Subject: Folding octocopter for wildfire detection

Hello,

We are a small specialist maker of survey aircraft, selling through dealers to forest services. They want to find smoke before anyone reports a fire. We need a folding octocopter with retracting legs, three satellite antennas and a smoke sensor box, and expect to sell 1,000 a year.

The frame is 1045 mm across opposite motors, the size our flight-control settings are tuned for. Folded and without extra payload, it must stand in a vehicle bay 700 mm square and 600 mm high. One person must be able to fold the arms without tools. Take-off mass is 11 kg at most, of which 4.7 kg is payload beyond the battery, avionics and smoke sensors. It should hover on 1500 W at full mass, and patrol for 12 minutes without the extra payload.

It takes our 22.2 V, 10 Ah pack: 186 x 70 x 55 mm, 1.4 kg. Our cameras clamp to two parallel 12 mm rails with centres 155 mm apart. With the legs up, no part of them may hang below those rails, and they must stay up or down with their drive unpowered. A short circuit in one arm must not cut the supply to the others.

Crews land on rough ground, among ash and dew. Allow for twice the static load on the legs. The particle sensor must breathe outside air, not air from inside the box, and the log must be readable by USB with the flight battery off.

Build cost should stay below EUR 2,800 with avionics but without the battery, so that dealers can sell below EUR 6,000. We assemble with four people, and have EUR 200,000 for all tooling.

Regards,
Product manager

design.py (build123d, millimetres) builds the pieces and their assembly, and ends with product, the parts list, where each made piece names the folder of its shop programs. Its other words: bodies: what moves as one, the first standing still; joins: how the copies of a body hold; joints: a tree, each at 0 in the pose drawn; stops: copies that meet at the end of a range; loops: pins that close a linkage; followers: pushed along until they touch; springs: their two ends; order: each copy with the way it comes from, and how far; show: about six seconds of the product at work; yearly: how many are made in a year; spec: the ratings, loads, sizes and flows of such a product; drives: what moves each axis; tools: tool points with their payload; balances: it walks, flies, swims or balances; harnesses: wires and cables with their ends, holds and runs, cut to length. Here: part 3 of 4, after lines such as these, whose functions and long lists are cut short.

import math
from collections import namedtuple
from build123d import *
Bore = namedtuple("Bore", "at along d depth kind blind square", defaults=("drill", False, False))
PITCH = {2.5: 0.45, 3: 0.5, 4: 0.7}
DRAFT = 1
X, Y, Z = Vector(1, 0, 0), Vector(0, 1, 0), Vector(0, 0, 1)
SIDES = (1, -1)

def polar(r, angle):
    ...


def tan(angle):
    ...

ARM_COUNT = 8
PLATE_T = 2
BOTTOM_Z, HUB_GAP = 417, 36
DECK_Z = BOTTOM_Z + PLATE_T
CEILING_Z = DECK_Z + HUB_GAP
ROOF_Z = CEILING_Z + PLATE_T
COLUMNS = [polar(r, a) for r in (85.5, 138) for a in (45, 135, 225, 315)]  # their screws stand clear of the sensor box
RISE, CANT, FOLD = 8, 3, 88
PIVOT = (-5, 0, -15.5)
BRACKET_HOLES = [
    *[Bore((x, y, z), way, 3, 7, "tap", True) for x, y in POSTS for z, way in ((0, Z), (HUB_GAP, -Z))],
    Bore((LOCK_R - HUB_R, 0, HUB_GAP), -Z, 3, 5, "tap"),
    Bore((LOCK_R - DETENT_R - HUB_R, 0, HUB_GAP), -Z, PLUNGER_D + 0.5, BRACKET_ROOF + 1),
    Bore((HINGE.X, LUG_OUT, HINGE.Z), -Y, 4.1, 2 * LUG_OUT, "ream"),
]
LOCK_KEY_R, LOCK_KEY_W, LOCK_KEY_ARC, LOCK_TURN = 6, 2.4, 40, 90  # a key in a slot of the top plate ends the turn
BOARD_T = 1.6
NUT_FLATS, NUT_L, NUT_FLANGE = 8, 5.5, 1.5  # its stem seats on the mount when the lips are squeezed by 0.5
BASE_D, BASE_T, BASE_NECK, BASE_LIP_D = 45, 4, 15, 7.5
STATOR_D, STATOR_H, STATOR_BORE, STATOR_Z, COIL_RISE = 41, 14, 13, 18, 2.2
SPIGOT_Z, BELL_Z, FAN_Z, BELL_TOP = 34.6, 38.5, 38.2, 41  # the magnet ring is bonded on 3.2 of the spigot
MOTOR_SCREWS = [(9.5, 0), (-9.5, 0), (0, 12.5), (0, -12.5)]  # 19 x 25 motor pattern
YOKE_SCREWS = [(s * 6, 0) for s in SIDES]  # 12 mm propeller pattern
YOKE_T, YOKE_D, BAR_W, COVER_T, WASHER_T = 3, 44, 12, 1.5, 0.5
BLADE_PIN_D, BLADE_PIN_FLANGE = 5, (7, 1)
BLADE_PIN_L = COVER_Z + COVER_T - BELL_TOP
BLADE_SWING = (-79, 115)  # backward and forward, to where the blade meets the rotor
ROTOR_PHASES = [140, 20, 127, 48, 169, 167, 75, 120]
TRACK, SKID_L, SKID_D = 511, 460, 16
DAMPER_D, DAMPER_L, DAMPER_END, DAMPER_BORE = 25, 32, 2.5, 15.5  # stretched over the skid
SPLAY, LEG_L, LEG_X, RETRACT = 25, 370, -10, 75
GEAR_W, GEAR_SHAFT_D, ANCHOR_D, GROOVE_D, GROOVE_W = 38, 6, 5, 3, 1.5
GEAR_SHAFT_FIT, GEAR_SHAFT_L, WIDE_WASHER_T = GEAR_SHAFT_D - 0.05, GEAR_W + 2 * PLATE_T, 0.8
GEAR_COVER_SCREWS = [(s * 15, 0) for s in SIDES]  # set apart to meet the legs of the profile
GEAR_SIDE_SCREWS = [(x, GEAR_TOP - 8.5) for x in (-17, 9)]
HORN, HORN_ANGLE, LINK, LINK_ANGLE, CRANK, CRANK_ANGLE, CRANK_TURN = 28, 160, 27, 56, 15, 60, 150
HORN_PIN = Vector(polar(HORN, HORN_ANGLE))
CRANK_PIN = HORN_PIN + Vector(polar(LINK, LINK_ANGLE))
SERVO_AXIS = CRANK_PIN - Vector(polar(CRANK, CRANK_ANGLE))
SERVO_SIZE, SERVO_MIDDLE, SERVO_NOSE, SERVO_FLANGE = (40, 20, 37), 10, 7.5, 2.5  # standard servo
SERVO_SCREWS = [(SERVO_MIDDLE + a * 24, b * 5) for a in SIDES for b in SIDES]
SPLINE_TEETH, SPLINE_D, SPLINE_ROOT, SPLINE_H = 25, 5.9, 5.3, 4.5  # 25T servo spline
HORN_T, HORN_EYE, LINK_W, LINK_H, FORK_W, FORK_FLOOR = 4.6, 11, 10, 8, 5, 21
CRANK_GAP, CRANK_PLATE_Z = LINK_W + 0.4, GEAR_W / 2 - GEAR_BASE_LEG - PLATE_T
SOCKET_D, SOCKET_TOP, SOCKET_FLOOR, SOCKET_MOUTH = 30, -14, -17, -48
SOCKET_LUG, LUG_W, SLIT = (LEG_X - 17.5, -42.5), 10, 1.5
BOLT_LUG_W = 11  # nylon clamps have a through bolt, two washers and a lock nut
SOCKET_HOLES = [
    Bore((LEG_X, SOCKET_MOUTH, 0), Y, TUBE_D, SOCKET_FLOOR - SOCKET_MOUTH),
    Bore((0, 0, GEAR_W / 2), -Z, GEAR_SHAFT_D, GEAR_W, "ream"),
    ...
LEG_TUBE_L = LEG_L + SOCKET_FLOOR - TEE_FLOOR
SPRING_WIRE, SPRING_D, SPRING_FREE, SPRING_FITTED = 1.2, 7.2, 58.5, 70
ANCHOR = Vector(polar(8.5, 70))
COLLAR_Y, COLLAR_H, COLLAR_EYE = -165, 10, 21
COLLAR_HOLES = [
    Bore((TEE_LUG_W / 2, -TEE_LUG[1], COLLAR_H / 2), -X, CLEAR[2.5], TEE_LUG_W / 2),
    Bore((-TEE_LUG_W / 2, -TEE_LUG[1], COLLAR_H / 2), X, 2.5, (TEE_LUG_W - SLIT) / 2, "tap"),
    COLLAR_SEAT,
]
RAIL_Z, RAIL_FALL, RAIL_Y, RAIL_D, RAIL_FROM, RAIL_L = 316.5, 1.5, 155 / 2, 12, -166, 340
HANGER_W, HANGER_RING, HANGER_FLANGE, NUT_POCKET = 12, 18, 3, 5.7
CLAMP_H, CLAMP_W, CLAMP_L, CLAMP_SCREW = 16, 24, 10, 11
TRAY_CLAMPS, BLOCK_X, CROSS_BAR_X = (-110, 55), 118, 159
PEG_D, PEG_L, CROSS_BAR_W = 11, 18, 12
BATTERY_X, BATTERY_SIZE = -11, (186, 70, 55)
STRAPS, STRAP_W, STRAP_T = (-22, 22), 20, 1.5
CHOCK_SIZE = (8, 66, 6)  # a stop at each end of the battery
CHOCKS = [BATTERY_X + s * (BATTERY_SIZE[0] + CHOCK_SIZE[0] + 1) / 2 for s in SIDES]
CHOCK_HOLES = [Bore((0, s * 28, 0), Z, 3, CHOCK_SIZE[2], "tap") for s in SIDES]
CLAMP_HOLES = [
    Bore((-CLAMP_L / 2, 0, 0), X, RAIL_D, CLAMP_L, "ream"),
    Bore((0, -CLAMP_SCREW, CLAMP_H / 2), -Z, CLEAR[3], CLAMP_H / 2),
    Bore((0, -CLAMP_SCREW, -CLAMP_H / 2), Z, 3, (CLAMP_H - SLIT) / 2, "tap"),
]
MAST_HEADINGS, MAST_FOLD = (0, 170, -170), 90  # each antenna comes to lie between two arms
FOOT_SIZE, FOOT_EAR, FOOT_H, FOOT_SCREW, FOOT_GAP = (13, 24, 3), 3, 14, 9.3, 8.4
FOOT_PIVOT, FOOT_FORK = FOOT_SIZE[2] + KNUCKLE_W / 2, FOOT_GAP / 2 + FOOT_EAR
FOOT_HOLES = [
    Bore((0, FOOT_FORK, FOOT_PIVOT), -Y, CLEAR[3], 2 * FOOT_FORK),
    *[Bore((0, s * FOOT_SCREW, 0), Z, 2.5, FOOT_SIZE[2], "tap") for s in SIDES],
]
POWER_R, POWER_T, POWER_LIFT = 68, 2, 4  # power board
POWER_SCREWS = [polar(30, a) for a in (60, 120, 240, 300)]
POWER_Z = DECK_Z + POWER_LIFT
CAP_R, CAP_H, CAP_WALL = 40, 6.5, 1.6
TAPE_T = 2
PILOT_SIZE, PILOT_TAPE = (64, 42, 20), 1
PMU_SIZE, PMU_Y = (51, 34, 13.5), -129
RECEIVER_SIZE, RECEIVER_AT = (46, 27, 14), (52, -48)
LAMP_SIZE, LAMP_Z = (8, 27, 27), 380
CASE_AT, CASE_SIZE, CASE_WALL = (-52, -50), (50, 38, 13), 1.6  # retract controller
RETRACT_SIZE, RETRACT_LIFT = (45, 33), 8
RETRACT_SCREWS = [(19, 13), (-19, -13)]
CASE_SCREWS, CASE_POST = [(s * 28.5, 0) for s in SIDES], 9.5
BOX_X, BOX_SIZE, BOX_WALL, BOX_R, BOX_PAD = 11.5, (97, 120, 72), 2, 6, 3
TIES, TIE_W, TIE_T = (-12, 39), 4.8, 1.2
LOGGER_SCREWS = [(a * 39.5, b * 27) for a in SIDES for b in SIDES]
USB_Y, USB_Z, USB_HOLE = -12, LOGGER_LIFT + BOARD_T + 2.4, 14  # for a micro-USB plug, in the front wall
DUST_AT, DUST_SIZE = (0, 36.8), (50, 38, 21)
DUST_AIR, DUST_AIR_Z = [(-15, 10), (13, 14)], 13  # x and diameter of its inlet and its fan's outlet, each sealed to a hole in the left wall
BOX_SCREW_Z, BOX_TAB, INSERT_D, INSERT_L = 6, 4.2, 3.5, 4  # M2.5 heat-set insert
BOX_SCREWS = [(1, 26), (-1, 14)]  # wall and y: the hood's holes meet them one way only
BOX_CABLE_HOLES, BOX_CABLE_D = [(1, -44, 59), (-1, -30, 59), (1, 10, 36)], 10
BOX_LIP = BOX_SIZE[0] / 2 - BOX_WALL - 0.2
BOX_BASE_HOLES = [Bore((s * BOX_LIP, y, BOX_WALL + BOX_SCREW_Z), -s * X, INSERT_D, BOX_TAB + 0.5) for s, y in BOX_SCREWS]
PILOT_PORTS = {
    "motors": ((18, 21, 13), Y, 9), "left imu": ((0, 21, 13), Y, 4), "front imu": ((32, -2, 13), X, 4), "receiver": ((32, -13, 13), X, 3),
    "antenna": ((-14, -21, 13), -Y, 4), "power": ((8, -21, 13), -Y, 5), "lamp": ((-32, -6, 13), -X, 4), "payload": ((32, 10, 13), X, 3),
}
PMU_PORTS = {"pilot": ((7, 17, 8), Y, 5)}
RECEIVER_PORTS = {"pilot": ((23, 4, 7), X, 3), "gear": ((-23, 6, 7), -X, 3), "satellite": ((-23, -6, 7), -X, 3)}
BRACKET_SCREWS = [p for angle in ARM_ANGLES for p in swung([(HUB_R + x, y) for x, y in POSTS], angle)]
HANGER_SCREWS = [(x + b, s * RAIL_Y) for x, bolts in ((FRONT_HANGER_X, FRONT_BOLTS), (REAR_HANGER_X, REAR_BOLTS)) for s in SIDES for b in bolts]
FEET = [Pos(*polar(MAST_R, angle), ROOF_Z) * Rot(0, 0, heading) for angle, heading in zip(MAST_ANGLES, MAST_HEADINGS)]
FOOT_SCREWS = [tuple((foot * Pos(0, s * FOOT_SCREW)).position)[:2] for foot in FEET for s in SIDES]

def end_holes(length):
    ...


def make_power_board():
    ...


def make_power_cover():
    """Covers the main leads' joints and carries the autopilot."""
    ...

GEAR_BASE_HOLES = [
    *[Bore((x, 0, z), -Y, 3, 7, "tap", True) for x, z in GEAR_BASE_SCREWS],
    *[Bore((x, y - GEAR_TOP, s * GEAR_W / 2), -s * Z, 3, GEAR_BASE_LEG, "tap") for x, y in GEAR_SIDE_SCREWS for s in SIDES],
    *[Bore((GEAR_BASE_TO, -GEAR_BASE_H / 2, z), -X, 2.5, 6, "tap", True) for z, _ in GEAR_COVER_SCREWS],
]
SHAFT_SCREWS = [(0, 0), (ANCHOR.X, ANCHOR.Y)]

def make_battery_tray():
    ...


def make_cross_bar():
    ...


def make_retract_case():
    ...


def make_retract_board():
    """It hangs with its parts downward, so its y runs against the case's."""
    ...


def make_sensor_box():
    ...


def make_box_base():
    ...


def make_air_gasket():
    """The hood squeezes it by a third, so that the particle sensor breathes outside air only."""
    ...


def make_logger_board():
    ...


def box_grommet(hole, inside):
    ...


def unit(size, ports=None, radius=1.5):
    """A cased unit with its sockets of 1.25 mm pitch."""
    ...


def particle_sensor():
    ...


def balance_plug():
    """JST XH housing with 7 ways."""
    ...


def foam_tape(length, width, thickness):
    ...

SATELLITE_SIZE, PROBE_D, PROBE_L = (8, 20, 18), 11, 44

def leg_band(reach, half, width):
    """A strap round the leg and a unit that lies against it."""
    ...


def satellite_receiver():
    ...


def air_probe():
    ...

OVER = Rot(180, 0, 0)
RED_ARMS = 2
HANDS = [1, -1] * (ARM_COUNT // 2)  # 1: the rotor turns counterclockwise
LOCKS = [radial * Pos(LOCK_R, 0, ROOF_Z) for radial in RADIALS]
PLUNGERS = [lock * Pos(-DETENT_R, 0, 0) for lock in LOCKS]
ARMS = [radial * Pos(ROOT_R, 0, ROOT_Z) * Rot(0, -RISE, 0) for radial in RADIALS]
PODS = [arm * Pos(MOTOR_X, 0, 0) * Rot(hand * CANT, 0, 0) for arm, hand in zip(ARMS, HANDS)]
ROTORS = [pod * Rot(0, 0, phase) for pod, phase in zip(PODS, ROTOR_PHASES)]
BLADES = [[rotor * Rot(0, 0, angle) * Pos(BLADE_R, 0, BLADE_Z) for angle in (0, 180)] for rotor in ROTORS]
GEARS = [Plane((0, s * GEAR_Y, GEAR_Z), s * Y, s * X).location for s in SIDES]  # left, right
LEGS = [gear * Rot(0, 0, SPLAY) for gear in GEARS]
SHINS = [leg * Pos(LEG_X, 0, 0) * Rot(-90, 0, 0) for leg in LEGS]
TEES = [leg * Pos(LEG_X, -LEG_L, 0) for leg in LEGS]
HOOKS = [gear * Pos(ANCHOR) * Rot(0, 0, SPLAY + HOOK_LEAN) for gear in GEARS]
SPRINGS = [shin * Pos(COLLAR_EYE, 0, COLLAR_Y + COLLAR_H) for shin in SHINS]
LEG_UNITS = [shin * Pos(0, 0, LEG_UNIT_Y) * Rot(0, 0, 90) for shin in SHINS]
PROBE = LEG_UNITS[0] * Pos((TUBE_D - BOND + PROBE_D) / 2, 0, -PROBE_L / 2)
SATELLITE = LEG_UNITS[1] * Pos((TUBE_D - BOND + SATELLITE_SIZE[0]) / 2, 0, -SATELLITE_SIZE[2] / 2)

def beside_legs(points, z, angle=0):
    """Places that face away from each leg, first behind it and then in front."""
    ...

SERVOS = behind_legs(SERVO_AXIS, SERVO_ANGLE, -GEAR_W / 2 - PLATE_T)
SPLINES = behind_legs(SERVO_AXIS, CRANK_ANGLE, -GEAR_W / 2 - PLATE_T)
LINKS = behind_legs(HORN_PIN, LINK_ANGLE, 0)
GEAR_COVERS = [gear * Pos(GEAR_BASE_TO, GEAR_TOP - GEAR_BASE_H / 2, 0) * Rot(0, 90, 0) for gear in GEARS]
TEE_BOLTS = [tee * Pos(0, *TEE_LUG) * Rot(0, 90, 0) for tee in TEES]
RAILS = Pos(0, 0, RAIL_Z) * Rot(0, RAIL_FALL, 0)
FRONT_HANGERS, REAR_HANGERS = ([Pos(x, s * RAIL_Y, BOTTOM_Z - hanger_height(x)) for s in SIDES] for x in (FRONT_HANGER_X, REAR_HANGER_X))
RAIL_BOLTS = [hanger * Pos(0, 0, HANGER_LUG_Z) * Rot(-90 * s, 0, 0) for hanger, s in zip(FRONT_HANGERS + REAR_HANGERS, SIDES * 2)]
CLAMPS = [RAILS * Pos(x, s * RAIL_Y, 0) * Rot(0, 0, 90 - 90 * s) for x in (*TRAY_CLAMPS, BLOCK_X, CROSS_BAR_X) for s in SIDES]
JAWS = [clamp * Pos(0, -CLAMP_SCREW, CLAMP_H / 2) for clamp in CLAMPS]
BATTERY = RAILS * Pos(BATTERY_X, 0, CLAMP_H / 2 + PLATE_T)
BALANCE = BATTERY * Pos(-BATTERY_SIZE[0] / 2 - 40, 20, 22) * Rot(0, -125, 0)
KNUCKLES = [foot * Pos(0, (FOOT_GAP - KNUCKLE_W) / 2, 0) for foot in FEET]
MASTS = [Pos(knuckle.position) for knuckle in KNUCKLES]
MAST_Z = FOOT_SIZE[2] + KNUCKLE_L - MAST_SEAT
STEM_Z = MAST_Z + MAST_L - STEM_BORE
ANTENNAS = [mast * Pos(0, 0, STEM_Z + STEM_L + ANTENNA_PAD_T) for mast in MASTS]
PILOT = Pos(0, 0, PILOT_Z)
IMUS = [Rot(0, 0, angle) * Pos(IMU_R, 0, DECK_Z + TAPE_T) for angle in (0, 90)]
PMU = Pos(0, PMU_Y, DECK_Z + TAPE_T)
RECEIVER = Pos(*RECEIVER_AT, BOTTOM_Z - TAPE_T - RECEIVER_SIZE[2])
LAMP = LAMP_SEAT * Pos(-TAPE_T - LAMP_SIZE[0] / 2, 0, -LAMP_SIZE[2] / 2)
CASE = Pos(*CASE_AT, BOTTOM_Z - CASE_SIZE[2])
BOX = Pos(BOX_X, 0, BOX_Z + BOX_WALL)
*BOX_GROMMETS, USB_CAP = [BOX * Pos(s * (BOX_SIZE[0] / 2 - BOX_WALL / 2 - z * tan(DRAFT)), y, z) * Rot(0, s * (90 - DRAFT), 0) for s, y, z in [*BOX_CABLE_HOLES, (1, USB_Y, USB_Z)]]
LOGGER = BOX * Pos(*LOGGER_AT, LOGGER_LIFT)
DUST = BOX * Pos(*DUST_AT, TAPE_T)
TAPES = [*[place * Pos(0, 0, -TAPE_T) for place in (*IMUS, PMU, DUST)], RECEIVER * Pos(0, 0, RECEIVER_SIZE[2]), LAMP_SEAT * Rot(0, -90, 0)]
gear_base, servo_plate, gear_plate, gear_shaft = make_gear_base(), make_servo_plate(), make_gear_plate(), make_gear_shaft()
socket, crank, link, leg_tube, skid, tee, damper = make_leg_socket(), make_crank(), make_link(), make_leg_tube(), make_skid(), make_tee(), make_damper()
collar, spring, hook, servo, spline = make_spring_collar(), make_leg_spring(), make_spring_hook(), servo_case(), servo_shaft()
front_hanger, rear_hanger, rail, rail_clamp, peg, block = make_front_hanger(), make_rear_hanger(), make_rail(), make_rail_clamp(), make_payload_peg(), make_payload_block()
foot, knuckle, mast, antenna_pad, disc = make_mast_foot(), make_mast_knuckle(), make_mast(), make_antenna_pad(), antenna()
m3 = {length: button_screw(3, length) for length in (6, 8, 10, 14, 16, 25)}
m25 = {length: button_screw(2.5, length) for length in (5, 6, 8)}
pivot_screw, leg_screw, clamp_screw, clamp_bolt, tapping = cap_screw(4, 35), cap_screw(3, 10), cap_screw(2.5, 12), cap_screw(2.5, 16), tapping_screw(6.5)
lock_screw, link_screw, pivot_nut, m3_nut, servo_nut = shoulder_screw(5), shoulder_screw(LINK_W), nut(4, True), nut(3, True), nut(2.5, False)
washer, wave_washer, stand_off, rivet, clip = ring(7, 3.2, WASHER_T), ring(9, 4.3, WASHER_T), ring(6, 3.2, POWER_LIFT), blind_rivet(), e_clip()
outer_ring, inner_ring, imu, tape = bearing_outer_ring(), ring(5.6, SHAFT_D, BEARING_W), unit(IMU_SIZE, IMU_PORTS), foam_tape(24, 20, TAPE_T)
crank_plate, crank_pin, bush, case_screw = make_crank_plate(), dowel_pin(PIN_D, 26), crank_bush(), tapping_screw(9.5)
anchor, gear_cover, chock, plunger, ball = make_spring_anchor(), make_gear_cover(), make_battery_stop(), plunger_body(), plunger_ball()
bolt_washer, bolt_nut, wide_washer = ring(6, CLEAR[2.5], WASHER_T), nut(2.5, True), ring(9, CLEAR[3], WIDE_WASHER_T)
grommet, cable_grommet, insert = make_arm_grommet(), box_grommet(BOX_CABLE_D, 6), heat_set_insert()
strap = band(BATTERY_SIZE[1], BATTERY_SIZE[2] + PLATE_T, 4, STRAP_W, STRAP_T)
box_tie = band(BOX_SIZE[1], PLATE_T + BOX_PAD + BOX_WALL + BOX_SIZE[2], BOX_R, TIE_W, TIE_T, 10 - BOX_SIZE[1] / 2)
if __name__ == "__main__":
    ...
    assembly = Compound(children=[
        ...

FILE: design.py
        *[p * gear_cover for p in GEAR_COVERS],  # Gear cover
        *[p * Pos(x, y, PLATE_T) * m25[6] for p in GEAR_COVERS for x, y in GEAR_COVER_SCREWS],  # Gear cover screw
        *[p * Pos(0, 0, -s * (GEAR_W + PLATE_T) / 2 - PLATE_T / 2) * servo_plate for p, s in zip(GEARS, SIDES)],  # Servo plate
        *[p * Pos(0, 0, s * (GEAR_W + PLATE_T) / 2 - PLATE_T / 2) * gear_plate for p, s in zip(GEARS, SIDES)],  # Gear plate
        *[p * Pos(0, 0, e * s * (CRANK_PLATE_Z + PLATE_T / 2) - PLATE_T / 2) * crank_plate for p, s in zip(GEARS, SIDES) for e in (-1, 1)],  # Crank plate
        *[p * m3[16] for p in beside_legs(GEAR_SIDE_SCREWS, GEAR_W / 2 + PLATE_T)],  # Side plate screw
        *[p * OVER * m3_nut for p in beside_legs(GEAR_SIDE_SCREWS, CRANK_PLATE_Z)],  # Side plate nut
        *[p * wide_washer for p in beside_legs(SHAFT_SCREWS[:1], GEAR_SHAFT_L / 2)],  # Shaft washer
        *[p * m3[6] for p in beside_legs(SHAFT_SCREWS[:1], GEAR_SHAFT_L / 2 + WIDE_WASHER_T)],  # Shaft screw
        *[p * m3[8] for p in beside_legs(SHAFT_SCREWS[1:], GEAR_SHAFT_L / 2)],  # Anchor screw
        *[p * bush for p in beside_legs([SERVO_AXIS], CRANK_PLATE_Z)],  # Crank bush
        *[p * Pos(0, 0, -GEAR_SHAFT_L / 2) * gear_shaft for p in GEARS],  # Gear shaft
        *[p * Pos(ANCHOR - Z * GEAR_W / 2) * anchor for p in GEARS],  # Spring anchor
        *[p * servo for p in SERVOS],  # Servo
        *[p * spline for p in SPLINES],  # Servo shaft
        *[p * Pos(x, y, -SERVO_FLANGE) * OVER * m25[8] for p in SERVOS for x, y in SERVO_SCREWS],  # Servo screw
        *[p * Pos(x, y, PLATE_T) * servo_nut for p in SERVOS for x, y in SERVO_SCREWS],  # Servo nut
        *[p * Pos(SERVO_AXIS) * Rot(0, 0, CRANK_ANGLE) * crank for p in GEARS],  # Crank
        *[p * Pos(CRANK_PIN) * crank_pin for p in GEARS],  # Crank pin
        *[p * link for p in LINKS],  # Link
        *[p * Pos(0, 0, LINK_W / 2) * link_screw for p in LINKS],  # Horn pin
        *[p * Pos(0, 0, -LINK_W / 2) * OVER * m3_nut for p in LINKS],  # Horn nut
        *[p * socket for p in LEGS],  # Leg socket
        *[p * Pos(*SOCKET_LUG, LUG_W / 2) * leg_screw for p in LEGS],  # Leg screw
        *[p * Pos(0, 0, SOCKET_FLOOR - LEG_TUBE_L) * leg_tube for p in SHINS],  # Leg tube
        *[p * tee for p in TEES],  # Tee
        *[p * Pos(0, 0, BOLT_LUG_W / 2 + WASHER_T) * clamp_bolt for p in TEE_BOLTS],  # Tee screw
        *[p * turn * Pos(0, 0, BOLT_LUG_W / 2) * bolt_washer for p in TEE_BOLTS for turn in (Location(), OVER)],  # Tee washer
        *[p * Rot(180, 0, 30) * Pos(0, 0, BOLT_LUG_W / 2 + WASHER_T) * bolt_nut for p in TEE_BOLTS],  # Tee nut
        *[p * Pos(0, 0, DAMPER_END - SKID_L / 2) * skid for p in TEES],  # Skid
        *[p * turn * Pos(0, 0, -SKID_L / 2) * damper for p in TEES for turn in (Location(), OVER)],  # Skid damper
        *[p * Pos(0, 0, COLLAR_Y) * collar for p in SHINS],  # Spring collar
        *[p * Pos(0, 0, COLLAR_Y) * Pos(COLLAR_HOLES[0].at) * Rot(0, 90, 0) * clamp_screw for p in SHINS],  # Collar screw
        *[p * spring for p in SPRINGS],  # Leg spring
        *[p * hook for p in HOOKS],  # Spring hook
        *[p * front_hanger for p in FRONT_HANGERS],  # Front hanger
        *[p * rear_hanger for p in REAR_HANGERS],  # Rear hanger
        *[Pos(x, y, DECK_Z) * m3[10] for x, y in HANGER_SCREWS],  # Hanger screw
        *[Pos(x, y, BOTTOM_Z - HANGER_FLANGE) * Rot(180, 0, 30) * m3_nut for x, y in HANGER_SCREWS],  # Hanger nut
        *[RAILS * Pos(RAIL_FROM, s * RAIL_Y, 0) * Rot(0, 90, 0) * rail for s in SIDES],  # Rail
        *[p * Pos(0, 0, BOLT_LUG_W / 2 + WASHER_T) * clamp_bolt for p in RAIL_BOLTS],  # Rail screw
        *[p * turn * Pos(0, 0, BOLT_LUG_W / 2) * bolt_washer for p in RAIL_BOLTS for turn in (Location(), OVER)],  # Rail washer
        *[p * OVER * Pos(0, 0, BOLT_LUG_W / 2 + WASHER_T) * bolt_nut for p in RAIL_BOLTS],  # Rail nut
        *[p * rail_clamp for p in CLAMPS],  # Rail clamp
        RAILS * Pos(0, 0, CLAMP_H / 2) * make_battery_tray(),  # Battery tray-1
        *[RAILS * Pos(x, 0, CLAMP_H / 2 + PLATE_T) * chock for x in CHOCKS],  # Battery stop
        *[RAILS * Pos(x, 0, CLAMP_H / 2) * Pos(hole.at) * OVER * m3[8] for x in CHOCKS for hole in CHOCK_HOLES],  # Battery stop screw
        *[p * block for p in JAWS[4:6]],  # Payload block
        *[p * Pos(0, 0, PLATE_T) * m3[16] for p in JAWS[:6]],  # Clamp screw
        RAILS * Pos(CROSS_BAR_X, 0, -CLAMP_H / 2 - PLATE_T) * make_cross_bar(),  # Cross bar-1
        *[p * m3[25] for p in JAWS[6:]],  # Peg screw
        *[p * Pos(0, 0, -CLAMP_H - PLATE_T - PEG_L) * peg for p in JAWS[6:]],  # Payload peg
        BATTERY * unit(BATTERY_SIZE, radius=4),  # Battery-1
        BALANCE * balance_plug(),  # Balance plug-1
        *[RAILS * Pos(x, 0, CLAMP_H / 2) * strap for x in STRAPS],  # Battery strap
        *[Pos(x, y, DECK_Z) * stand_off for x, y in POWER_SCREWS],  # Board spacer
        Pos(0, 0, POWER_Z) * make_power_board(),  # Power board-1
        Pos(0, 0, POWER_Z + POWER_T) * make_power_cover(),  # Power cover-1
        *[Pos(x, y, POWER_Z + POWER_T + CAP_WALL) * m3[14] for x, y in POWER_SCREWS],  # Power screw
        *[Pos(x, y, BOTTOM_Z) * OVER * m3_nut for x, y in POWER_SCREWS],  # Power nut
        PILOT * Pos(0, 0, -PILOT_TAPE) * foam_tape(50, 36, PILOT_TAPE),  # Autopilot tape-1
        PILOT * unit(PILOT_SIZE, PILOT_PORTS),  # Autopilot-1
        *[p * tape for p in TAPES],  # Foam tape
        *[p * imu for p in IMUS],  # Inertial unit
        PMU * unit(PMU_SIZE, PMU_PORTS),  # Power module-1
        RECEIVER * unit(RECEIVER_SIZE, RECEIVER_PORTS),  # Receiver-1
        LAMP * unit(LAMP_SIZE),  # Status lamp-1

        CASE * make_retract_case(),  # Retract case-1
        CASE * Pos(0, 0, RETRACT_LIFT + BOARD_T) * OVER * make_retract_board(),  # Retract board-1
        *[CASE * Pos(x, y, RETRACT_LIFT + BOARD_T) * tapping for x, y in RETRACT_SCREWS],  # Retract board screw
        *[CASE * Pos(x, y, CASE_SIZE[2] + PLATE_T) * case_screw for x, y in CASE_SCREWS],  # Case screw
        *[p * foot for p in FEET],  # Mast foot
        *[Pos(x, y, CEILING_Z) * OVER * m25[5] for x, y in FOOT_SCREWS],  # Foot screw
        *[p * Pos(0, 0, FOOT_SIZE[2]) * knuckle for p in KNUCKLES],  # Mast knuckle
        *[p * Pos(FOOT_HOLES[0].at) * Rot(-90, 0, 0) * washer for p in FEET],  # Knuckle spring washer
        *[p * Pos(FOOT_HOLES[0].at) * Rot(-90, 0, 0) * Pos(0, 0, WASHER_T) * m3[14] for p in FEET],  # Knuckle screw
        *[p * Pos(0, 0, MAST_Z) * mast for p in MASTS],  # Mast
        *[p * Pos(0, 0, STEM_Z) * antenna_pad for p in MASTS],  # Antenna pad
        *[p * disc for p in ANTENNAS],  # Antenna
        Pos(BOX_X, 0, ROOF_Z) * foam_tape(85, 108, BOX_PAD),  # Box pad-1
        BOX * Pos(0, 0, -BOX_WALL) * make_box_base(),  # Box base-1
        *[BOX * Pos(s * (BOX_LIP - 0.1), y, BOX_SCREW_Z) * Rot(0, 90 * s, 0) * insert for s, y in BOX_SCREWS],  # Box insert
        BOX * make_sensor_box(),  # Sensor box-1
        *[p * cable_grommet for p in BOX_GROMMETS],  # Box grommet
        USB_CAP * box_grommet(USB_HOLE, 0),  # Port cap-1
        *[BOX * Pos(s * (BOX_SIZE[0] / 2 - 4 * tan(DRAFT)), y, BOX_SCREW_Z) * Rot(0, 90 * s, 0) * m25[6] for s, y in BOX_SCREWS],  # Box screw
        LOGGER * make_logger_board(),  # Logger board-1
        *[LOGGER * Pos(x, y, BOARD_T) * tapping for x, y in LOGGER_SCREWS],  # Logger screw
        DUST * particle_sensor(),  # Particle sensor-1
        DUST * Pos(0, DUST_SIZE[1] / 2, DUST_AIR_Z - TAPE_T) * Rot(-90, 0, 0) * make_air_gasket(),  # Air gasket-1
        *[Pos(x, 0, CEILING_Z) * box_tie for x in TIES],  # Box tie
        PROBE * air_probe(),  # Air probe-1
        LEG_UNITS[0] * leg_band(PROBE_D, 0, 3.6),  # Probe tie-1
        SATELLITE * satellite_receiver(),  # Satellite receiver-1
        LEG_UNITS[1] * leg_band(SATELLITE_SIZE[0], SATELLITE_SIZE[1] / 2, 15),  # Satellite strap-1
    ])


# ---- Names of copies, and points and ways in the product's frame
def copies(piece, count, lot=0):
    """The names of one lot of copies: those of an arm, or of a leg."""
    return [f"{piece}-{lot * count + k + 1}" for k in range(count)]


def one(piece, k):
    return f"{piece}-{k + 1}"


def coloured(piece, k):
    return one(f"Red {piece.lower()}", k) if k < RED_ARMS else one(piece, k - RED_ARMS)


def handed(piece, k, count=1):
    return copies(f"{piece} {'CCW' if HANDS[k] > 0 else 'CW'}", count, k // 2)


def spot(place, *point):
    return list((place * Pos(*point)).position if point else place.position)


def way(place, vector):
    return list((place * Pos(vector)).position - place.position)


def put(names, source=None, travel=30, **more):
    step = {"put": [names] if isinstance(names, str) else list(names), **more}
    return step if source is None else {**step, "from": list(source), "travel": travel}


def bolted(clamp, k, place):
    """The steps that close a nylon clamp."""
    outer, inner = copies(f"{clamp} washer", 2, k)
    return [put(outer, way(place, Z)), put(one(f"{clamp} screw", k), way(place, Z)), put(inner, way(place, -Z)), put(one(f"{clamp} nut", k), way(place, -Z))]


def hinge(name, on, place, axis=Z, **more):
    return {"name": name, "type": "hinge", "on": on, "moves": name, "at": spot(place), "axis": way(place, axis), **more}


def threads(holes, male=False):
    return [{"male": male, "d": h.d, "pitch": PITCH[h.d], "from": list(Vector(h.at)), "to": list(Vector(h.at) + h.along * h.depth)} for h in holes if h.kind == "tap"]


def tapped(points, z, depth):
    return [Bore((x, y, z), Z, 3, depth, "tap") for x, y in points]


def made(folder, material, finish, holes=(), **more):
    return {"folder": folder, "material": material, "finish": finish, **({"threads": threads(holes)} if threads(holes) else {}), **more}


def bought(name, finish, material=None, grams=None, **more):
    return {"bought": name, "finish": finish, **({"material": material, "grams": grams} if material else {}), **more}


CARBON = "phenolic laminate"
NYLON, ALLOY, DIE_CAST, SHEET_ALLOY = "PA6-GF30", "aluminium 6061-T6", "aluminium A380", "aluminium 5052-H32"
EXTRUDED, HARD_ALLOY, SPRING_STEEL, ACETAL = "aluminium 6063-T6", "aluminium 7075-T6", "stainless spring steel 301", "acetal (POM)"
WEAVE, BLACK, RED, DARK, STEEL = "#232323 plastic", "#1c1c1c plastic", "#c8283c plastic", "#1e1e1e paint", "blackened steel"
ANODISED = "#1e1e1e anodised"
MOTOR = "frameless outrunner motor 4114, 400 rpm/V, 22.2 V 500 W"
PACK = "lithium polymer battery pack 6S 22.2 V 10 Ah 25C with balance lead"
SERVO = "standard servo 6 V, 2.4 N m, steel gears, 25T spline"
PLUNGER = "press-fit spring ball plunger GN 614-6, 5.5 to 11.5 N"

PIECES = {
    "Bottom plate": made("bottom_plate", CARBON, WEAVE),
    "Top plate": made("top_plate", CARBON, WEAVE),
    "Arm bracket": made("arm_bracket", DIE_CAST, DARK, BRACKET_HOLES),
    "Column": made("column", ALLOY, ANODISED, end_holes(HUB_GAP)),
    "Arm lock": made("arm_lock", NYLON, RED),
    "Arm root": made("arm_root", NYLON, BLACK),
    "Red arm root": made("arm_root", NYLON, RED),
    "Arm tube CCW": made("arm_tube_ccw", CARBON, WEAVE),
    "Arm tube CW": made("arm_tube_cw", CARBON, WEAVE),
    "Arm grommet": made("arm_grommet", "silicone", "black rubber"),
    "Motor mount": made("motor_mount", NYLON, BLACK),
    "Red motor mount": made("motor_mount", NYLON, RED),
    "Speed controller": made("speed_controller", "FR4", "green plastic"),
    "Heat sink": made("heat_sink", DIE_CAST, DARK),
    "Lens": made("lens", "PC", "clear"),
    "Thermal pad": made("gap_pad", "silicone", "grey rubber"),
    "Absorber": made("absorber", "silicone", "black rubber"),
    "Absorber nut": made("absorber_nut", ALLOY, ANODISED, tapped([(0, 0)], 0, NUT_L + NUT_FLANGE)),
    "Motor plate": made("motor_plate", CARBON, WEAVE),
    "Motor base": made("motor_base", ALLOY, ANODISED, tapped(MOTOR_SCREWS, 0, BASE_T)),
    "Bearing spacer": made("bearing_spacer", ALLOY, "aluminium"),
    "Motor shaft": made("motor_shaft", "stainless steel 420", "stainless steel"),
    "Bell": made("bell", ALLOY, ANODISED, tapped(YOKE_SCREWS, SPIGOT_Z - BELL_TOP, BELL_TOP - SPIGOT_Z)),
    "Yoke": made("yoke", SHEET_ALLOY, ANODISED),
    "Blade pin": made("blade_pin", "stainless steel 303", "stainless steel", tapped([(0, 0)], -BLADE_PIN_FLANGE[1], BLADE_PIN_FLANGE[1] + BLADE_PIN_L)),
    "Hub block": made("hub_block", ALLOY, ANODISED),
    "Propeller cover": made("propeller_cover", SHEET_ALLOY, ANODISED),
    "Red propeller cover": made("propeller_cover", SHEET_ALLOY, "#c8283c anodised"),
    "Propeller blade CCW": made("blade_ccw", NYLON, BLACK),
    "Propeller blade CW": made("blade_cw", NYLON, BLACK),
    "Gear base": made("gear_base", EXTRUDED, ANODISED, GEAR_BASE_HOLES),
    "Servo plate": made("servo_plate", CARBON, WEAVE),
    "Gear plate": made("gear_plate", CARBON, WEAVE),
    "Gear cover": made("gear_cover", CARBON, WEAVE),
    "Gear shaft": made("gear_shaft", "stainless steel 303", "stainless steel", end_holes(GEAR_SHAFT_L)),
    "Spring anchor": made("spring_anchor", "stainless steel 303", "stainless steel", end_holes(GEAR_W)),
    "Crank": made("crank", HARD_ALLOY, ANODISED),
    "Crank plate": made("crank_plate", CARBON, WEAVE),
    "Link": made("link", ALLOY, ANODISED),
    "Leg socket": made("leg_socket", DIE_CAST, DARK, SOCKET_HOLES),
    "Leg tube": made("leg_tube", CARBON, WEAVE),
    "Tee": made("tee", NYLON, BLACK),
    "Skid": made("skid", "carbon fibre", WEAVE),
    "Skid damper": made("damper", "silicone", "black rubber"),
    "Spring collar": made("spring_collar", NYLON, BLACK, COLLAR_HOLES),
    "Leg spring": made("leg_spring", SPRING_STEEL, "stainless steel"),
    "Spring hook": made("spring_hook", SPRING_STEEL, "stainless steel"),
    "Front hanger": made("front_hanger", NYLON, BLACK),
    "Rear hanger": made("rear_hanger", NYLON, BLACK),
    "Rail": made("rail", CARBON, WEAVE),
    "Rail clamp": made("rail_clamp", ALLOY, ANODISED, CLAMP_HOLES),
    "Battery tray": made("battery_tray", CARBON, WEAVE),
    "Battery stop": made("battery_stop", ACETAL, BLACK, CHOCK_HOLES),
    "Payload block": made("payload_block", NYLON, BLACK),
    "Cross bar": made("cross_bar", CARBON, WEAVE),
    "Payload peg": made("payload_peg", ALLOY, ANODISED, tapped([(0, 0)], 0, PEG_L)),
    "Power board": made("power_board", "FR4", "black plastic"),
    "Power cover": made("power_cover", "PC-ABS V0", BLACK),
    "Retract case": made("retract_case", "ASA", BLACK),
    "Retract board": made("retract_board", "FR4", "green plastic"),
    "Mast foot": made("mast_foot", EXTRUDED, "aluminium", FOOT_HOLES),
    "Mast knuckle": made("mast_knuckle", ALLOY, ANODISED),
    "Mast": made("mast", CARBON, WEAVE),
    "Antenna pad": made("antenna_pad", ALLOY, "aluminium"),
    "Box base": made("box_base", "ASA", "#5f686c plastic", BOX_BASE_HOLES),
    "Sensor box": made("sensor_box", "ASA", "#5f686c plastic"),
    "Air gasket": made("air_gasket", "foam", "black foam"),
    "Logger board": made("logger_board", "FR4", "green plastic"),
    "Stator": bought(MOTOR, "copper", "electrical steel M270-35A", 86),
    "Magnet ring": bought(MOTOR, DARK, "steel", 36),
    "Servo": bought(SERVO, BLACK, "plastic", 62),
    "Servo shaft": bought(SERVO, "steel", "steel", 3, threads=threads(tapped([(0, 0)], SERVO_NOSE + SPLINE_H - 7, 7))),
    "Battery": bought(PACK, "#c9c6bb plastic", "plastic", 1400),
    "Balance plug": bought(PACK, "white plastic", "PA6", 0.5),
    "Autopilot": bought("autopilot with inertial unit and barometer, 9 V 4 W", "#55585c paint", "aluminium", 66),
    "Inertial unit": bought("inertial measuring unit, 9 V 1 W", "#55585c paint", "aluminium", 40),
    "Power module": bought("autopilot power module with battery voltage monitor, 22.2 V in, 9 V 2 A out, fused", "#dcdcdc paint", "aluminium", 45),
    "Antenna": bought("satellite antenna and compass module with cable, 9 V 0.5 W", "#e6e3de plastic", "plastic", 45),
    "Status lamp": bought("LED status lamp module with cable, 9 V 0.5 W", "#e4ece6 plastic", "plastic", 15),
    "Receiver": bought("2.4 GHz radio receiver, 9 V 0.5 W", BLACK, "plastic", 17),
    "Satellite receiver": bought("2.4 GHz satellite receiver with aerial, 3.3 V 0.1 W", BLACK, "plastic", 5),
    "Air probe": bought("air temperature and humidity probe with lead, 3.3 V 0.01 W", "#dedbd6 plastic", "plastic", 6),
    "Particle sensor": bought("particle and formaldehyde sensor PMS5003ST, 5 V 0.5 W", "#4a7fb5 paint", "plastic", 45),
    "Battery strap": bought("hook-and-loop strap 20 x 300", "black fabric", "fabric", 5),
    "Satellite strap": bought("hook-and-loop strap 15 x 120", "black fabric", "fabric", 1),
    "Box tie": bought("cable tie 4.8 x 430", BLACK, "PA6", 3, flexible=True),
    "Probe tie": bought("cable tie 3.6 x 140", BLACK, "PA6", 0.6, flexible=True),
    "Foam tape": bought("double-sided foam tape pad 24 x 20 x 2", "black foam", "foam", 0.2),
    "Autopilot tape": bought("double-sided foam tape pad 50 x 36 x 1", "black foam", "foam", 0.4),
    "Box pad": bought("foam pad 85 x 108 x 3, self-adhesive on one side", "black foam", "foam", 3),
    "Board spacer": bought("nylon spacer 6 x 3.2 x 4", "white plastic", "PA6", 0.1),
    "Lock screw": bought("shoulder screw 4 x 5, M3", "stainless steel", "stainless steel", 1.4, threads=threads(tapped([(0, 0)], -9.5, 4.5), male=True)),
    "Blade screw": bought("flanged button head screw ISO 7380-2, M3 x 8", STEEL, "steel", 0.6, threads=threads(tapped([(0, 0)], -8, 8), male=True)),
    "Horn pin": bought("shoulder screw 4 x 10, M3, class 12.9", STEEL, "alloy steel 42CrMo4", 1.9, threads=threads(tapped([(0, 0)], -14.5, 4.5), male=True)),
    "Crank pin": bought("hardened and ground dowel pin ISO 8734 4 x 26", "steel", "bearing steel 100Cr6", 2.6),
    "Crank bush": bought("flanged polymer plain bearing 10 x 11 x 3, flange 15 x 0.5", "dark grey plastic", "plastic", 0.15),
    "Plunger": bought(PLUNGER, "stainless steel", "stainless steel", 0.5),
    "Plunger ball": bought(PLUNGER, "stainless steel", "stainless steel", 0.25),
    "Port cap": bought("blind rubber grommet for a 14 mm hole in a 2 mm wall", "black rubber", "rubber", 0.9),
    "Box grommet": bought("split rubber grommet, bore 6, for a 10 mm hole in a 2 mm wall", "black rubber", "rubber", 0.4),
    "Box insert": bought("INSERT M2.5x4", "brass"),
    **{name: bought("blind rivet ISO 15977 3 x 6", "aluminium", "aluminium", 0.2, set=True) for name in ("Root rivet", "Mount rivet")},
    **{name: bought("BEARING 684", "steel") for name in ("Bearing outer ring", "Bearing inner ring")},
    "Wave washer": bought("wave spring washer 9 x 4.3 x 0.2, 1.2 high, 40 N at 0.5", "stainless steel", "stainless steel", 0.06),
    "Blade wave washer": bought("wave spring washer 10 x 5.3 x 0.2, 1.2 high, 30 N at 0.5", "stainless steel", "stainless steel", 0.09),
    "Blade washer": bought("nylon shim washer 12 x 5.2 x 0.5", BLACK, "PA6", 0.05),
    "Shaft washer": bought("wide washer 9 x 3.2 x 0.8", STEEL, "steel", 0.35),
    "Pivot screw": bought("ISO4762 M4x35", "stainless steel"),
    "Pivot nut": bought("ISO10511 M4", "stainless steel"),
    "Gear cover screw": bought("ISO7380 M2.5x6", "brass"),
    # Thread locker secures the screws in tapped metal and plain nuts; those of the mast hinges have spring washers
    **{name: bought(size, STEEL) for size, names in {
        "ISO7380 M3x6": ["Motor screw", "Shaft screw"],
        "ISO7380 M3x8": ["Bottom screw", "Top screw", "Gear base screw", "Anchor screw", "Battery stop screw"],
        "ISO7380 M3x10": ["Hanger screw"],
        "ISO7380 M3x14": ["Power screw", "Knuckle screw"],
        "ISO7380 M3x16": ["Clamp screw", "Side plate screw", "Yoke screw"],
        "ISO7380 M3x25": ["Pod screw", "Peg screw"],
        "ISO7380 M2.5x5": ["Foot screw"],
        "ISO7380 M2.5x6": ["Box screw"],
        "ISO7380 M2.5x8": ["Servo screw"],
        "ISO4762 M3x10": ["Leg screw"],
        "ISO4762 M2.5x12": ["Collar screw"],
        "ISO4762 M2.5x16": ["Tee screw", "Rail screw"],
        "ISO7089 M2.5": ["Tee washer", "Rail washer"],
        "ISO10511 M2.5": ["Tee nut", "Rail nut"],
        "TAPPING 2.2x6.5": ["Controller screw", "Retract board screw", "Logger screw"],
        "TAPPING 2.2x9.5": ["Case screw"],
        "ISO10511 M3": ["Hanger nut", "Power nut", "Side plate nut", "Horn nut"],
        "ISO4032 M2.5": ["Servo nut"],
        "DIN137 M3": ["Knuckle spring washer"],
        "DIN6799 3.2": ["Shaft clip"],
    }.items() for name in names},
}

bodies, joins, joints, stops, drives, loops, followers, springs, order = {"hub": []}, [], [], [], [], [], [], [], []
fit_arms, fit_propellers, fit_legs = [], [], []

for k, (arm, pod, rotor) in enumerate(zip(ARMS, PODS, ROTORS)):
    n, up, down, outward, inward = k + 1, way(pod, Z), way(pod, -Z), way(arm, X), way(arm, -X)
    arm_root, motor_mount, prop_cover, (arm_tube,) = coloured("Arm root", k), coloured("Motor mount", k), coloured("Propeller cover", k), handed("Arm tube", k)
    outers, inners, absorbers = copies("Bearing outer ring", 2, k), copies("Bearing inner ring", 2, k), copies("Absorber", 4, k)
    root_rivets, mount_rivets = copies("Root rivet", 2, k), copies("Mount rivet", 2, k)
    blades, washers = handed("Propeller blade", k, 2), copies("Blade washer", 4, k)
    pins, blade_springs = copies("Blade pin", 2, k), copies("Blade wave washer", 2, k)

    bodies[f"lock {n}"] = [one("Arm lock", k)]
    bodies[f"detent {n}"] = [one("Plunger ball", k)]
    bodies[f"arm {n}"] = [  # the motor and its plate float a few tenths in the absorbers
        arm_root, arm_tube, motor_mount, *root_rivets, *mount_rivets, *outers, *absorbers, *copies("Controller screw", 2, k),
        *[one(piece, k) for piece in ("Arm grommet", "Speed controller", "Heat sink", "Lens", "Thermal pad", "Motor plate", "Motor base", "Stator", "Bearing spacer")],
        *[name for piece in ("Pod screw", "Absorber nut", "Motor screw") for name in copies(piece, 4, k)],
    ]
    bodies[f"rotor {n}"] = [
        *[one(piece, k) for piece in ("Bell", "Magnet ring", "Motor shaft", "Shaft clip", "Yoke", "Hub block")],
        prop_cover, *inners, *washers, *pins, *blade_springs, *copies("Yoke screw", 2, k), *copies("Blade screw", 2, k),
    ]
    joins += [
        [arm_tube, arm_root, "glue"], [arm_tube, motor_mount, "glue"], [one("Lens", k), one("Heat sink", k), "glue"],
        [one("Thermal pad", k), one("Heat sink", k), "glue"],  # it clings by its own tack
        [one("Stator", k), one("Motor base", k), "glue"], *[[name, one("Motor base", k), "press"] for name in outers],
        [one("Magnet ring", k), one("Bell", k), "glue"], [one("Motor shaft", k), one("Bell", k), "press"], [one("Shaft clip", k), one("Motor shaft", k), "snap"],
        *[[name, arm_root, "stake"] for name in root_rivets], *[[name, motor_mount, "stake"] for name in mount_rivets],  # pulled blind rivets
        *[[name, one("Motor shaft", k), "press"] for name in inners],  # a push fit between bell and clip
        *[[name, one("Motor plate", k), "snap"] for name in absorbers], [one("Arm grommet", k), arm_tube, "press"],
        *[[name, one("Yoke", k), "press"] for name in pins], [one("Plunger", k), "Top plate-1", "press"],
    ]
    joints += [
        hinge(f"lock {n}", "hub", LOCKS[k], range=[0, LOCK_TURN], holds_by=[one("Wave washer", k), one("Arm lock", k)]),
        {**hinge(f"detent {n}", "hub", PLUNGERS[k], range=[-0.8, 0.1]), "type": "slide"},
        # Open blades clear the floor only when they are turned crosswise
        hinge(f"arm {n}", "hub", arm * Pos(PIVOT), Y, range=[0, FOLD], holds_by=[one("Arm lock", k), arm_root], after={f"lock {n}": LOCK_TURN, f"rotor {n}": HANDS[k] * (90 - ROTOR_PHASES[k])}),
        hinge(f"rotor {n}", f"arm {n}", pod * Pos(0, 0, STATOR_Z), HANDS[k] * Z),
    ]
    followers.append({"joint": f"detent {n}", "between": [one("Plunger ball", k), one("Arm lock", k)], "toward": 1})
    stops += [
        *[{"joint": f"arm {n}", "at": at, "between": [arm_root, one("Arm bracket", k)]} for at in (0, FOLD)],
        *[{"joint": f"lock {n}", "at": at, "between": [one("Arm lock", k), "Top plate-1"]} for at in (0, LOCK_TURN)],
    ]
    for letter, blade, place, friction in zip("ab", blades, BLADES[k], washers[1::2]):
        bodies[f"blade {n}{letter}"] = [blade]
        joints.append(hinge(f"blade {n}{letter}", f"rotor {n}", place, HANDS[k] * Z, range=list(BLADE_SWING), holds_by=[friction, blade]))
    # 400 rpm/V gives 0.024 N m an ampere: 0.54 N m at 500 W, and 8880 rpm at 22.2 V
    drives.append({"joint": f"rotor {n}", "by": [one("Stator", k), one("Magnet ring", k)], "rated": 0.5, "peak": 0.54, "speed": 8880 * 6})

    order += [
        {"group": f"bell {n}", "steps": [put(one("Bell", k)), put(one("Magnet ring", k), down)]},
        # No pressing force passes through the balls. The shaft stands on the anvil while a sleeve pushes each inner ring on; the spindle goes
        # into the base by its outer rings and their spacer; the bell is pressed on to a depth stop, with the shaft on the anvil again.
        {"group": f"spindle {n}", "steps": [
            put(one("Motor shaft", k)), put(one("Shaft clip", k), way(rotor, -X)),
            put([outers[1], inners[1]], up, 40), put(one("Bearing spacer", k), up, 40), put([outers[0], inners[0]], up),
        ]},
        {"group": f"motor {n}", "steps": [
            put(one("Motor base", k)), put(f"@spindle {n}", down, 40), put(one("Stator", k), up), put(f"@bell {n}", up, 40),
            put(one("Motor plate", k), down), put(copies("Motor screw", 4, k), down), put(absorbers, down, 10), put(copies("Absorber nut", 4, k), up, 40),
        ]},
        {"group": f"heat sink {n}", "steps": [put(one("Heat sink", k)), put([one("Lens", k), one("Thermal pad", k)], up)]},
        {"group": f"yoke {n}", "steps": [put(one("Yoke", k)), put(pins, down)]},
        {"group": f"whole arm {n}", "steps": [
            put(arm_tube), put(one("Arm grommet", k), outward), put(arm_root, inward, 40), put(motor_mount, outward, 40),
            *[put(name, way(arm, s * Y)) for name, s in zip(root_rivets, SIDES)], *[put(name, way(pod, s * Z)) for name, s in zip(mount_rivets, SIDES)],
            # The motor's leads are drawn through the roof and soldered while the board hangs below the pod
            put(f"@motor {n}", up), put(one("Speed controller", k), down), put(copies("Controller screw", 2, k), down),
            put(f"@heat sink {n}", down), put(copies("Pod screw", 4, k), down),
        ]},
    ]
    fit_arms += [put(f"@whole arm {n}", outward, 40), put(one("Pivot screw", k), way(arm, -Y), 40), put(one("Pivot nut", k), way(arm, Y), 12)]
    fit_propellers += [
        put(f"@yoke {n}", up), put([one("Hub block", k), *blade_springs], up), put(washers[0::2], up), put(blades, up), put(washers[1::2], up),
        put(prop_cover, up), put(copies("Yoke screw", 2, k) + copies("Blade screw", 2, k), up),
    ]

LEG_RANGE = [-0.5, RETRACT + 0.5]  # the leg dips as its crank passes dead centre
for k, (side, gear, leg) in enumerate(zip(("left", "right"), GEARS, LEGS)):
    up, down = way(leg, Y), way(leg, -Y)
    leg_socket, shin, dampers = one("Leg socket", k), one("Leg tube", k), copies("Skid damper", 2, k)
    leg_crank, crank_plates, bushes = one("Crank", k), copies("Crank plate", 2, k), copies("Crank bush", 2, k)
    plate_screws, plate_nuts = copies("Side plate screw", 4, k), copies("Side plate nut", 4, k)
    anchor_screws, shaft_washers, shaft_screws = (copies(piece, 2, k) for piece in ("Anchor screw", "Shaft washer", "Shaft screw"))
    carried, binding, closed = (("Air probe-1", "Probe tie-1", "tied"), ("Satellite receiver-1", "Satellite strap-1", "wound"))[k]

    bodies[f"{side} crank"] = [leg_crank, one("Crank pin", k), one("Servo shaft", k)]
    bodies[f"{side} link"] = [one(piece, k) for piece in ("Link", "Horn pin", "Horn nut")]
    bodies[f"{side} leg"] = [
        leg_socket, shin, *dampers, carried, binding, *copies("Tee washer", 2, k),
        *[one(piece, k) for piece in ("Leg screw", "Tee", "Tee screw", "Tee nut", "Skid", "Spring collar", "Collar screw")],
    ]
    bodies[f"{side} spring hook"] = [one("Spring hook", k)]
    joins += [
        [shin, leg_socket, "clamp"], [shin, one("Tee", k), "clamp"], [shin, one("Spring collar", k), "clamp"], [one("Skid", k), one("Tee", k), "glue"],
        [one("Crank pin", k), leg_crank, "press"], *[[*pair, "press"] for pair in zip(bushes, crank_plates)], [binding, shin, "tie"], [binding, carried, "tie"],
        *[[name, one("Skid", k), "press"] for name in dampers],  # stretched on by hand
    ]
    joints += [
        hinge(f"{side} crank", "hub", gear * Pos(SERVO_AXIS), -Z, range=[0, CRANK_TURN]),
        hinge(f"{side} link", f"{side} crank", gear * Pos(CRANK_PIN)),
        hinge(f"{side} leg", "hub", gear, range=LEG_RANGE),
        hinge(f"{side} spring hook", "hub", HOOKS[k], range=LEG_RANGE),
    ]
    stops += [{"joint": f"{side} crank", "at": at, "between": [one("Crank pin", k), crank_plates[0]]} for at in (0, CRANK_TURN)]
    loops.append({"between": [f"{side} link", f"{side} leg"], "at": spot(gear, HORN_PIN), "axis": way(gear, Z)})
    followers.append({"joint": f"{side} spring hook", "between": [one("Spring hook", k), leg_socket], "toward": -1})
    springs.append({"copy": one("Leg spring", k), "from": [f"{side} leg", spot(SPRINGS[k])], "to": [f"{side} spring hook", spot(SPRINGS[k], 0, 0, SPRING_FITTED)]})
    drives.append({"joint": f"{side} crank", "by": [one("Servo", k), one("Servo shaft", k)], "rated": 0.8, "peak": 2.4, "speed": 400})

    order += [
        *[{"group": f"{side} {end} bearing", "steps": [put(plate), put(name, s * X)]} for end, plate, name, s in zip(("rear", "front"), crank_plates, bushes, SIDES)],
        {"group": f"{side} rod", "steps": [put(leg_socket), put(one("Link", k), way(LINKS[k], X), 40), put(one("Horn pin", k), X, 40), put(one("Horn nut", k), -X)]},
        {"group": f"{side} linkage", "steps": [
            put(f"@{side} rod"), put(leg_crank, way(gear, Vector(polar(1, CRANK_ANGLE + 90)))), put(one("Crank pin", k), X),
            put(f"@{side} rear bearing", -X), put(f"@{side} front bearing", X),
        ]},
        {"group": f"{side} servo", "steps": [
            put(one("Servo plate", k)), put([one("Servo", k), one("Servo shaft", k)], -X), put(copies("Servo screw", 4, k), -X, 40), put(copies("Servo nut", 4, k), X),
        ]},
        {"group": f"{side} retract", "steps": [
            put(one("Gear base", k)), put(f"@{side} linkage", -Z), put(f"@{side} servo", -X), put(plate_screws[:2], -X, 50),
            put([one("Gear shaft", k), one("Spring anchor", k)], X, 50), put(anchor_screws[0], -X, 50), put(one("Gear plate", k), X), put(plate_screws[2:] + anchor_screws[1:], X),
            *[put(name, -s * X, 50) for pair in (shaft_washers, shaft_screws) for name, s in zip(pair, SIDES)],
            *[put(name, path=[list(X * lift), way(gear, X * reach)]) for name, lift, reach in zip(plate_nuts, (5, 5, -5, -5), (-35, 35) * 2)],
            put(one("Gear cover", k), way(gear, X)), put(copies("Gear cover screw", 2, k), way(gear, X)),
        ]},
        {"group": f"{side} strut", "steps": [
            put(one("Tee", k)), put(one("Skid", k), X, 260), *[put(name, way(leg, -s * Z), 40) for name, s in zip(dampers, SIDES)],
            put(shin, up, 40), *bolted("Tee", k, TEE_BOLTS[k]), put(one("Spring collar", k), up, 170), put(one("Collar screw", k), way(leg, X)),
            put(carried, way(leg, -Z)), put(binding, in_place=closed),
        ]},
    ]
    fit_legs += [put(f"@{side} strut", down, 40), put(one("Leg screw", k), way(leg, Z)), put(one("Spring hook", k), in_place="opened"), put(one("Leg spring", k), way(leg, X))]

for k, foot_place in enumerate(FEET):
    name, clamped = f"mast {k + 1}", [one("Mast knuckle", k), one("Mast foot", k)]
    bodies[name] = [one(piece, k) for piece in ("Mast knuckle", "Knuckle spring washer", "Knuckle screw", "Mast", "Antenna pad", "Antenna")]
    joints.append(hinge(name, "hub", foot_place * Pos(0, 0, FOOT_PIVOT), Y, range=[0, MAST_FOLD], holds_by=clamped))  # folded with its screw slackened
    stops += [{"joint": name, "at": at, "between": clamped} for at in (0, MAST_FOLD)]

bodies["port cap"] = ["Port cap-1"]
joints.append({**hinge("port cap", "hub", USB_CAP, range=[0, 20], loose=True), "type": "slide"})  # pulled out for the USB plug

TAPED = list(zip(
    copies("Foam tape", 6),
    ("Inertial unit-1", "Inertial unit-2", "Power module-1", "Particle sensor-1", "Receiver-1", "Status lamp-1"),
    ("Bottom plate-1", "Bottom plate-1", "Bottom plate-1", "Box base-1", "Bottom plate-1", "Rear hanger-2"),
)) + [("Autopilot tape-1", "Autopilot-1", "Power cover-1"), ("Box pad-1", "Box base-1"), ("Air gasket-1", "Particle sensor-1")]
joins += [
    *[[pad, other, "glue"] for pad, *pair in TAPED for other in pair],  # self-adhesive
    *[[one("Rail clamp", k), one("Rail", k % 2), "clamp"] for k in range(len(CLAMPS))],
    *[[one(a, k), one(b, k), "glue"] for k in range(len(MASTS)) for a, b in (("Mast", "Mast knuckle"), ("Mast", "Antenna pad"), ("Antenna", "Antenna pad"))],
    *[[name, "Box base-1", "press"] for name in copies("Box insert", 2)],  # knurled and melted in
    *[[name, "Sensor box-1", "snap"] for name in copies("Box grommet", len(BOX_GROMMETS))],
    *[[name, other, "tie"] for name in copies("Battery strap", 2) for other in ("Battery-1", "Battery tray-1")],  # closed by hook and loop
    *[[name, other, "tie"] for name in copies("Box tie", 2) for other in ("Sensor box-1", "Top plate-1")],
]

PLATE_SCREWS = len(BRACKET_SCREWS + COLUMNS)
ALONG_RAILS, OVER_RAILS = Vector(way(RAILS, X)), Vector(way(RAILS, Z))
order += [
    {"group": "retract controller", "steps": [put("Retract case-1"), put("Retract board-1", Z), put(copies("Retract board screw", 2), Z)]},
    *[{"group": f"rail {k + 1}", "steps": [
        put(one("Rail", k)), put(one("Rear hanger", k), -ALONG_RAILS, 110), put(one("Rail clamp", k), -ALONG_RAILS, 80), put(one("Rail clamp", k + 2), ALONG_RAILS, 140),
        put(one("Front hanger", k), ALONG_RAILS, 160), *bolted("Rail", k, RAIL_BOLTS[k]), *bolted("Rail", k + 2, RAIL_BOLTS[k + 2]),
        put(one("Rail clamp", k + 4), ALONG_RAILS, 80), put(one("Rail clamp", k + 6), ALONG_RAILS, 40),
    ]} for k in range(2)],
    {"group": "carrier", "steps": [
        put("Battery tray-1"), put(copies("Battery stop", 2), OVER_RAILS), put(copies("Battery stop screw", 4), -OVER_RAILS),
        put("@rail 1", Y, 40), put("@rail 2", -Y, 40), put(copies("Payload block", 2), OVER_RAILS),
        put(copies("Clamp screw", 6) + copies("Peg screw", 2), OVER_RAILS), put("Cross bar-1", -OVER_RAILS), put(copies("Payload peg", 2), -OVER_RAILS),
    ]},
    {"group": "roof", "steps": [
        put("Top plate-1"), *[put([one("Plunger", k), one("Plunger ball", k)], Z) for k in range(ARM_COUNT)], put(copies("Mast foot", 3), Z), put(copies("Foot screw", 6), -Z),
    ]},
    *[{"group": f"whole mast {k + 1}", "steps": [put(one("Mast knuckle", k)), *[put(one(piece, k), Z) for piece in ("Mast", "Antenna pad", "Antenna")]]} for k in range(len(MASTS))],
    {"group": "sensors", "steps": [
        put("Box base-1"), *[put(name, s * X) for name, s in zip(copies("Box insert", 2), SIDES)],
        put("Logger board-1", Z), put(copies("Logger screw", 4), Z), put("Foam tape-4", Z), put("Particle sensor-1", Z), put("Air gasket-1", Y),
    ]},
    {"group": "hood", "steps": [put("Sensor box-1"), *[put(one("Box grommet", k), hole[0] * X, 10) for k, hole in enumerate(BOX_CABLE_HOLES)]]},
    put("Bottom plate-1"), put(copies("Arm bracket", ARM_COUNT) + copies("Column", len(COLUMNS)), Z), put(copies("Bottom screw", PLATE_SCREWS), -Z),
    put("@retract controller", -Z), put(copies("Case screw", 2), Z), put("Foam tape-5", -Z), put("Receiver-1", -Z),
    put(copies("Board spacer", 4), Z), put("Power board-1", Z, 40), put("Power cover-1", Z), put(copies("Power screw", 4), Z), put(copies("Power nut", 4), -Z),
    put("@left retract", -Z), put("@right retract", -Z), put(copies("Gear base screw", 8), Z),
    put("@carrier", -Z, 130), put(copies("Hanger nut", 4), Y, 9), put(copies("Hanger screw", 8), Z), put(copies("Hanger nut", 8)[4:], -Z, 10),
    put(["Autopilot tape-1", *copies("Foam tape", 3)], Z), put(["Autopilot-1", "Power module-1", *copies("Inertial unit", 2)], Z, 40),
    put("Foam tape-6", -X), put("Status lamp-1", -X),
    *fit_legs, *fit_arms,
    put("@roof", Z, 40), put(copies("Top screw", PLATE_SCREWS), Z, 150),
    *[put(copies(piece, ARM_COUNT), Z, 150) for piece in ("Arm lock", "Wave washer", "Lock screw")],
    *[put(f"@whole mast {k + 1}", Z, 150) for k in range(len(MASTS))],
    *[put(one(piece, k), way(place, Y), 170) for k, place in enumerate(FEET) for piece in ("Knuckle spring washer", "Knuckle screw")],
    # The box's cables are threaded through the hood and plugged in just before it is lowered
    put("Box pad-1", Z), put("@sensors", Z), put("@hood", Z, 35), put("Box screw-1", X, 12), put("Box screw-2", -X, 12), put("Port cap-1", X, 10),
    put(copies("Box tie", 2), in_place="tied"),
    put(["Battery-1", "Balance plug-1"], path=[list(OVER_RAILS * (CHOCK_SIZE[2] + 1)), list(ALONG_RAILS * -240)]), put(copies("Battery strap", 2), in_place="wound"),  # the plug hangs on the pack's lead
    *fit_propellers,
]


# ---- Wiring
# Rails
#   VBAT 22.2 V        battery, AS150 plugs, power board: 68 A in the hover, 180 A for seconds at full throttle
#   ARMn_V 22.2 V      power board, a 25 A fuse for each arm (8.5 A in the hover, 22.5 A at most), so that a shorted arm leaves seven running
#   AVIONICS_V 22.2 V  power board, 3 A fuse, to the power module
#   +9V                power module, 2 A: autopilot, and from there inertial units, antennas, lamp and receiver
#   GEAR_V 22.2 V      power board, 3 A fuse, to the retract board, which makes LEFT_6V and RIGHT_6V, 5 A each, for servos that stall at 4 A
#   PAYLOAD_V 22.2 V   power board, 3 A fuse, to the logger board, which makes +5V at 1 A and +3V3 for the sensors
#   VSYS 4.7 V         logger board, from +5V or from USB through a diode each: the microcontroller and the regulator of +3V3
# Drivers and inputs
#   8 motors           the 40 A speed controller in each pod, which senses the back EMF; clockwise motors have two leads swapped;
#                      throttle from the autopilot through "Throttle", the power board and "Arm n"
#   2 leg servos       the retract board, on a channel of the receiver; it switches each off when its crank has locked, up or down
#   smoke sensors      the logger board, through "Particle sensor" and "Air probe"; it has position and time from the autopilot through
#                      "Payload data", reports to the ground by its own radio, and is read out by USB behind the port cap
#   stop               by radio, or when the radio is lost; the battery plug is the main switch. There are no brakes.
# Battery
#   Nothing may cut a flight pack off in the air, so it has neither a protection board nor a main fuse. The power module reports its
#   voltage through "Autopilot supply" for a landing before it runs flat, and the charger watches each cell through "Balance lead".
WORLD = Location()
POWER, RETRACTS, LOGGING = "Power board-1", "Retract board-1", "Logger board-1"
CABLES = {3: (0.05, 2.2), 4: (0.14, 3.2)}  # by the number of cores: their section, and the diameter; those on +9V bear its 2 A
CAN = [("+9V", "red", 0.2), ("CAN_H", "white", 0.05), ("CAN_L", "yellow", 0.05), ("GND", "black", 0.2)]


def on_board(board, ref, **more):
    return {"board": board, "ref": ref, **more}


def on_unit(copy, place, port, plug="JST GH"):
    at, out, pins = port
    return {"on": copy, "by": f"{plug} {pins}", "at": spot(place, at), "out": way(place, out), "row": way(place, Z.cross(out)), "keyed": "by length and label"}

def on_pilot(port):
    return on_unit("Autopilot-1", PILOT, PILOT_PORTS[port])


def lead(copy, place, at, out, **more):
    return {"on": copy, "by": "lead", "at": spot(place, at), "out": way(place, out), **more}


def tie(copy, place, at, along):
    return {"tie": copy, "at": spot(place, at), "along": way(place, along)}


def taped(copy, place, at, along):
    return {"by": "tape", "on": copy, "at": spot(place, at), "along": way(place, along)}


def box_hole(k):
    side, y, z = BOX_CABLE_HOLES[k]
    return spot(BOX, side * BOX_SIZE[0] / 2, y, z)


def on_box(k, z):
    side, y, _ = BOX_CABLE_HOLES[k]
    return taped("Sensor box-1", BOX, (side * (BOX_SIZE[0] / 2 + 1.5), y, z), Z)


def loom(name, after, start, route, end, wires=(), cores=(), **run):
    """A harness from end a to end b. Its route lists free lengths, points and holds in turn."""
    holds, via = {}, ["a"]
    for item in route:
        if isinstance(item, dict):
            holds[f"hold {len(holds) + 1}"] = item
        via.append(f"hold {len(holds)}" if isinstance(item, dict) else list(item) if isinstance(item, tuple) else item)
    harness = {"name": name, "after": after, "ends": {"a": start, "b": end}, "holds": holds, "runs": [{"via": via + ["b"], **run}]}
    if cores:
        listed = [[net, str(k + 1), str(k + 1), colour, amps] for k, (net, colour, amps) in enumerate(cores)]
        section, d = CABLES[len(cores)]
        return {**harness, "cables": [{"kind": f"{len(cores)}x{section} twisted cable", "d": d, "from": "a", "to": "b", "cores": listed}]}
    return {**harness, "wires": [[net, f"a.{a}", f"b.{b}", size, amps] for net, a, b, size, amps in wires]}


def pin_to_pin(size, nets):
    return [(net, k + 1, k + 1, f"{size} {colour}", amps) for k, (net, colour, amps) in enumerate(nets)]


def supply(net, size, amps):
    """From a load's pins 1 and 2 to an XT plug, whose pin 1 is the minus."""
    return [(net, 1, 2, f"{size} silicone red", amps), ("GND", 2, 1, f"{size} silicone black", amps)]


harnesses = []
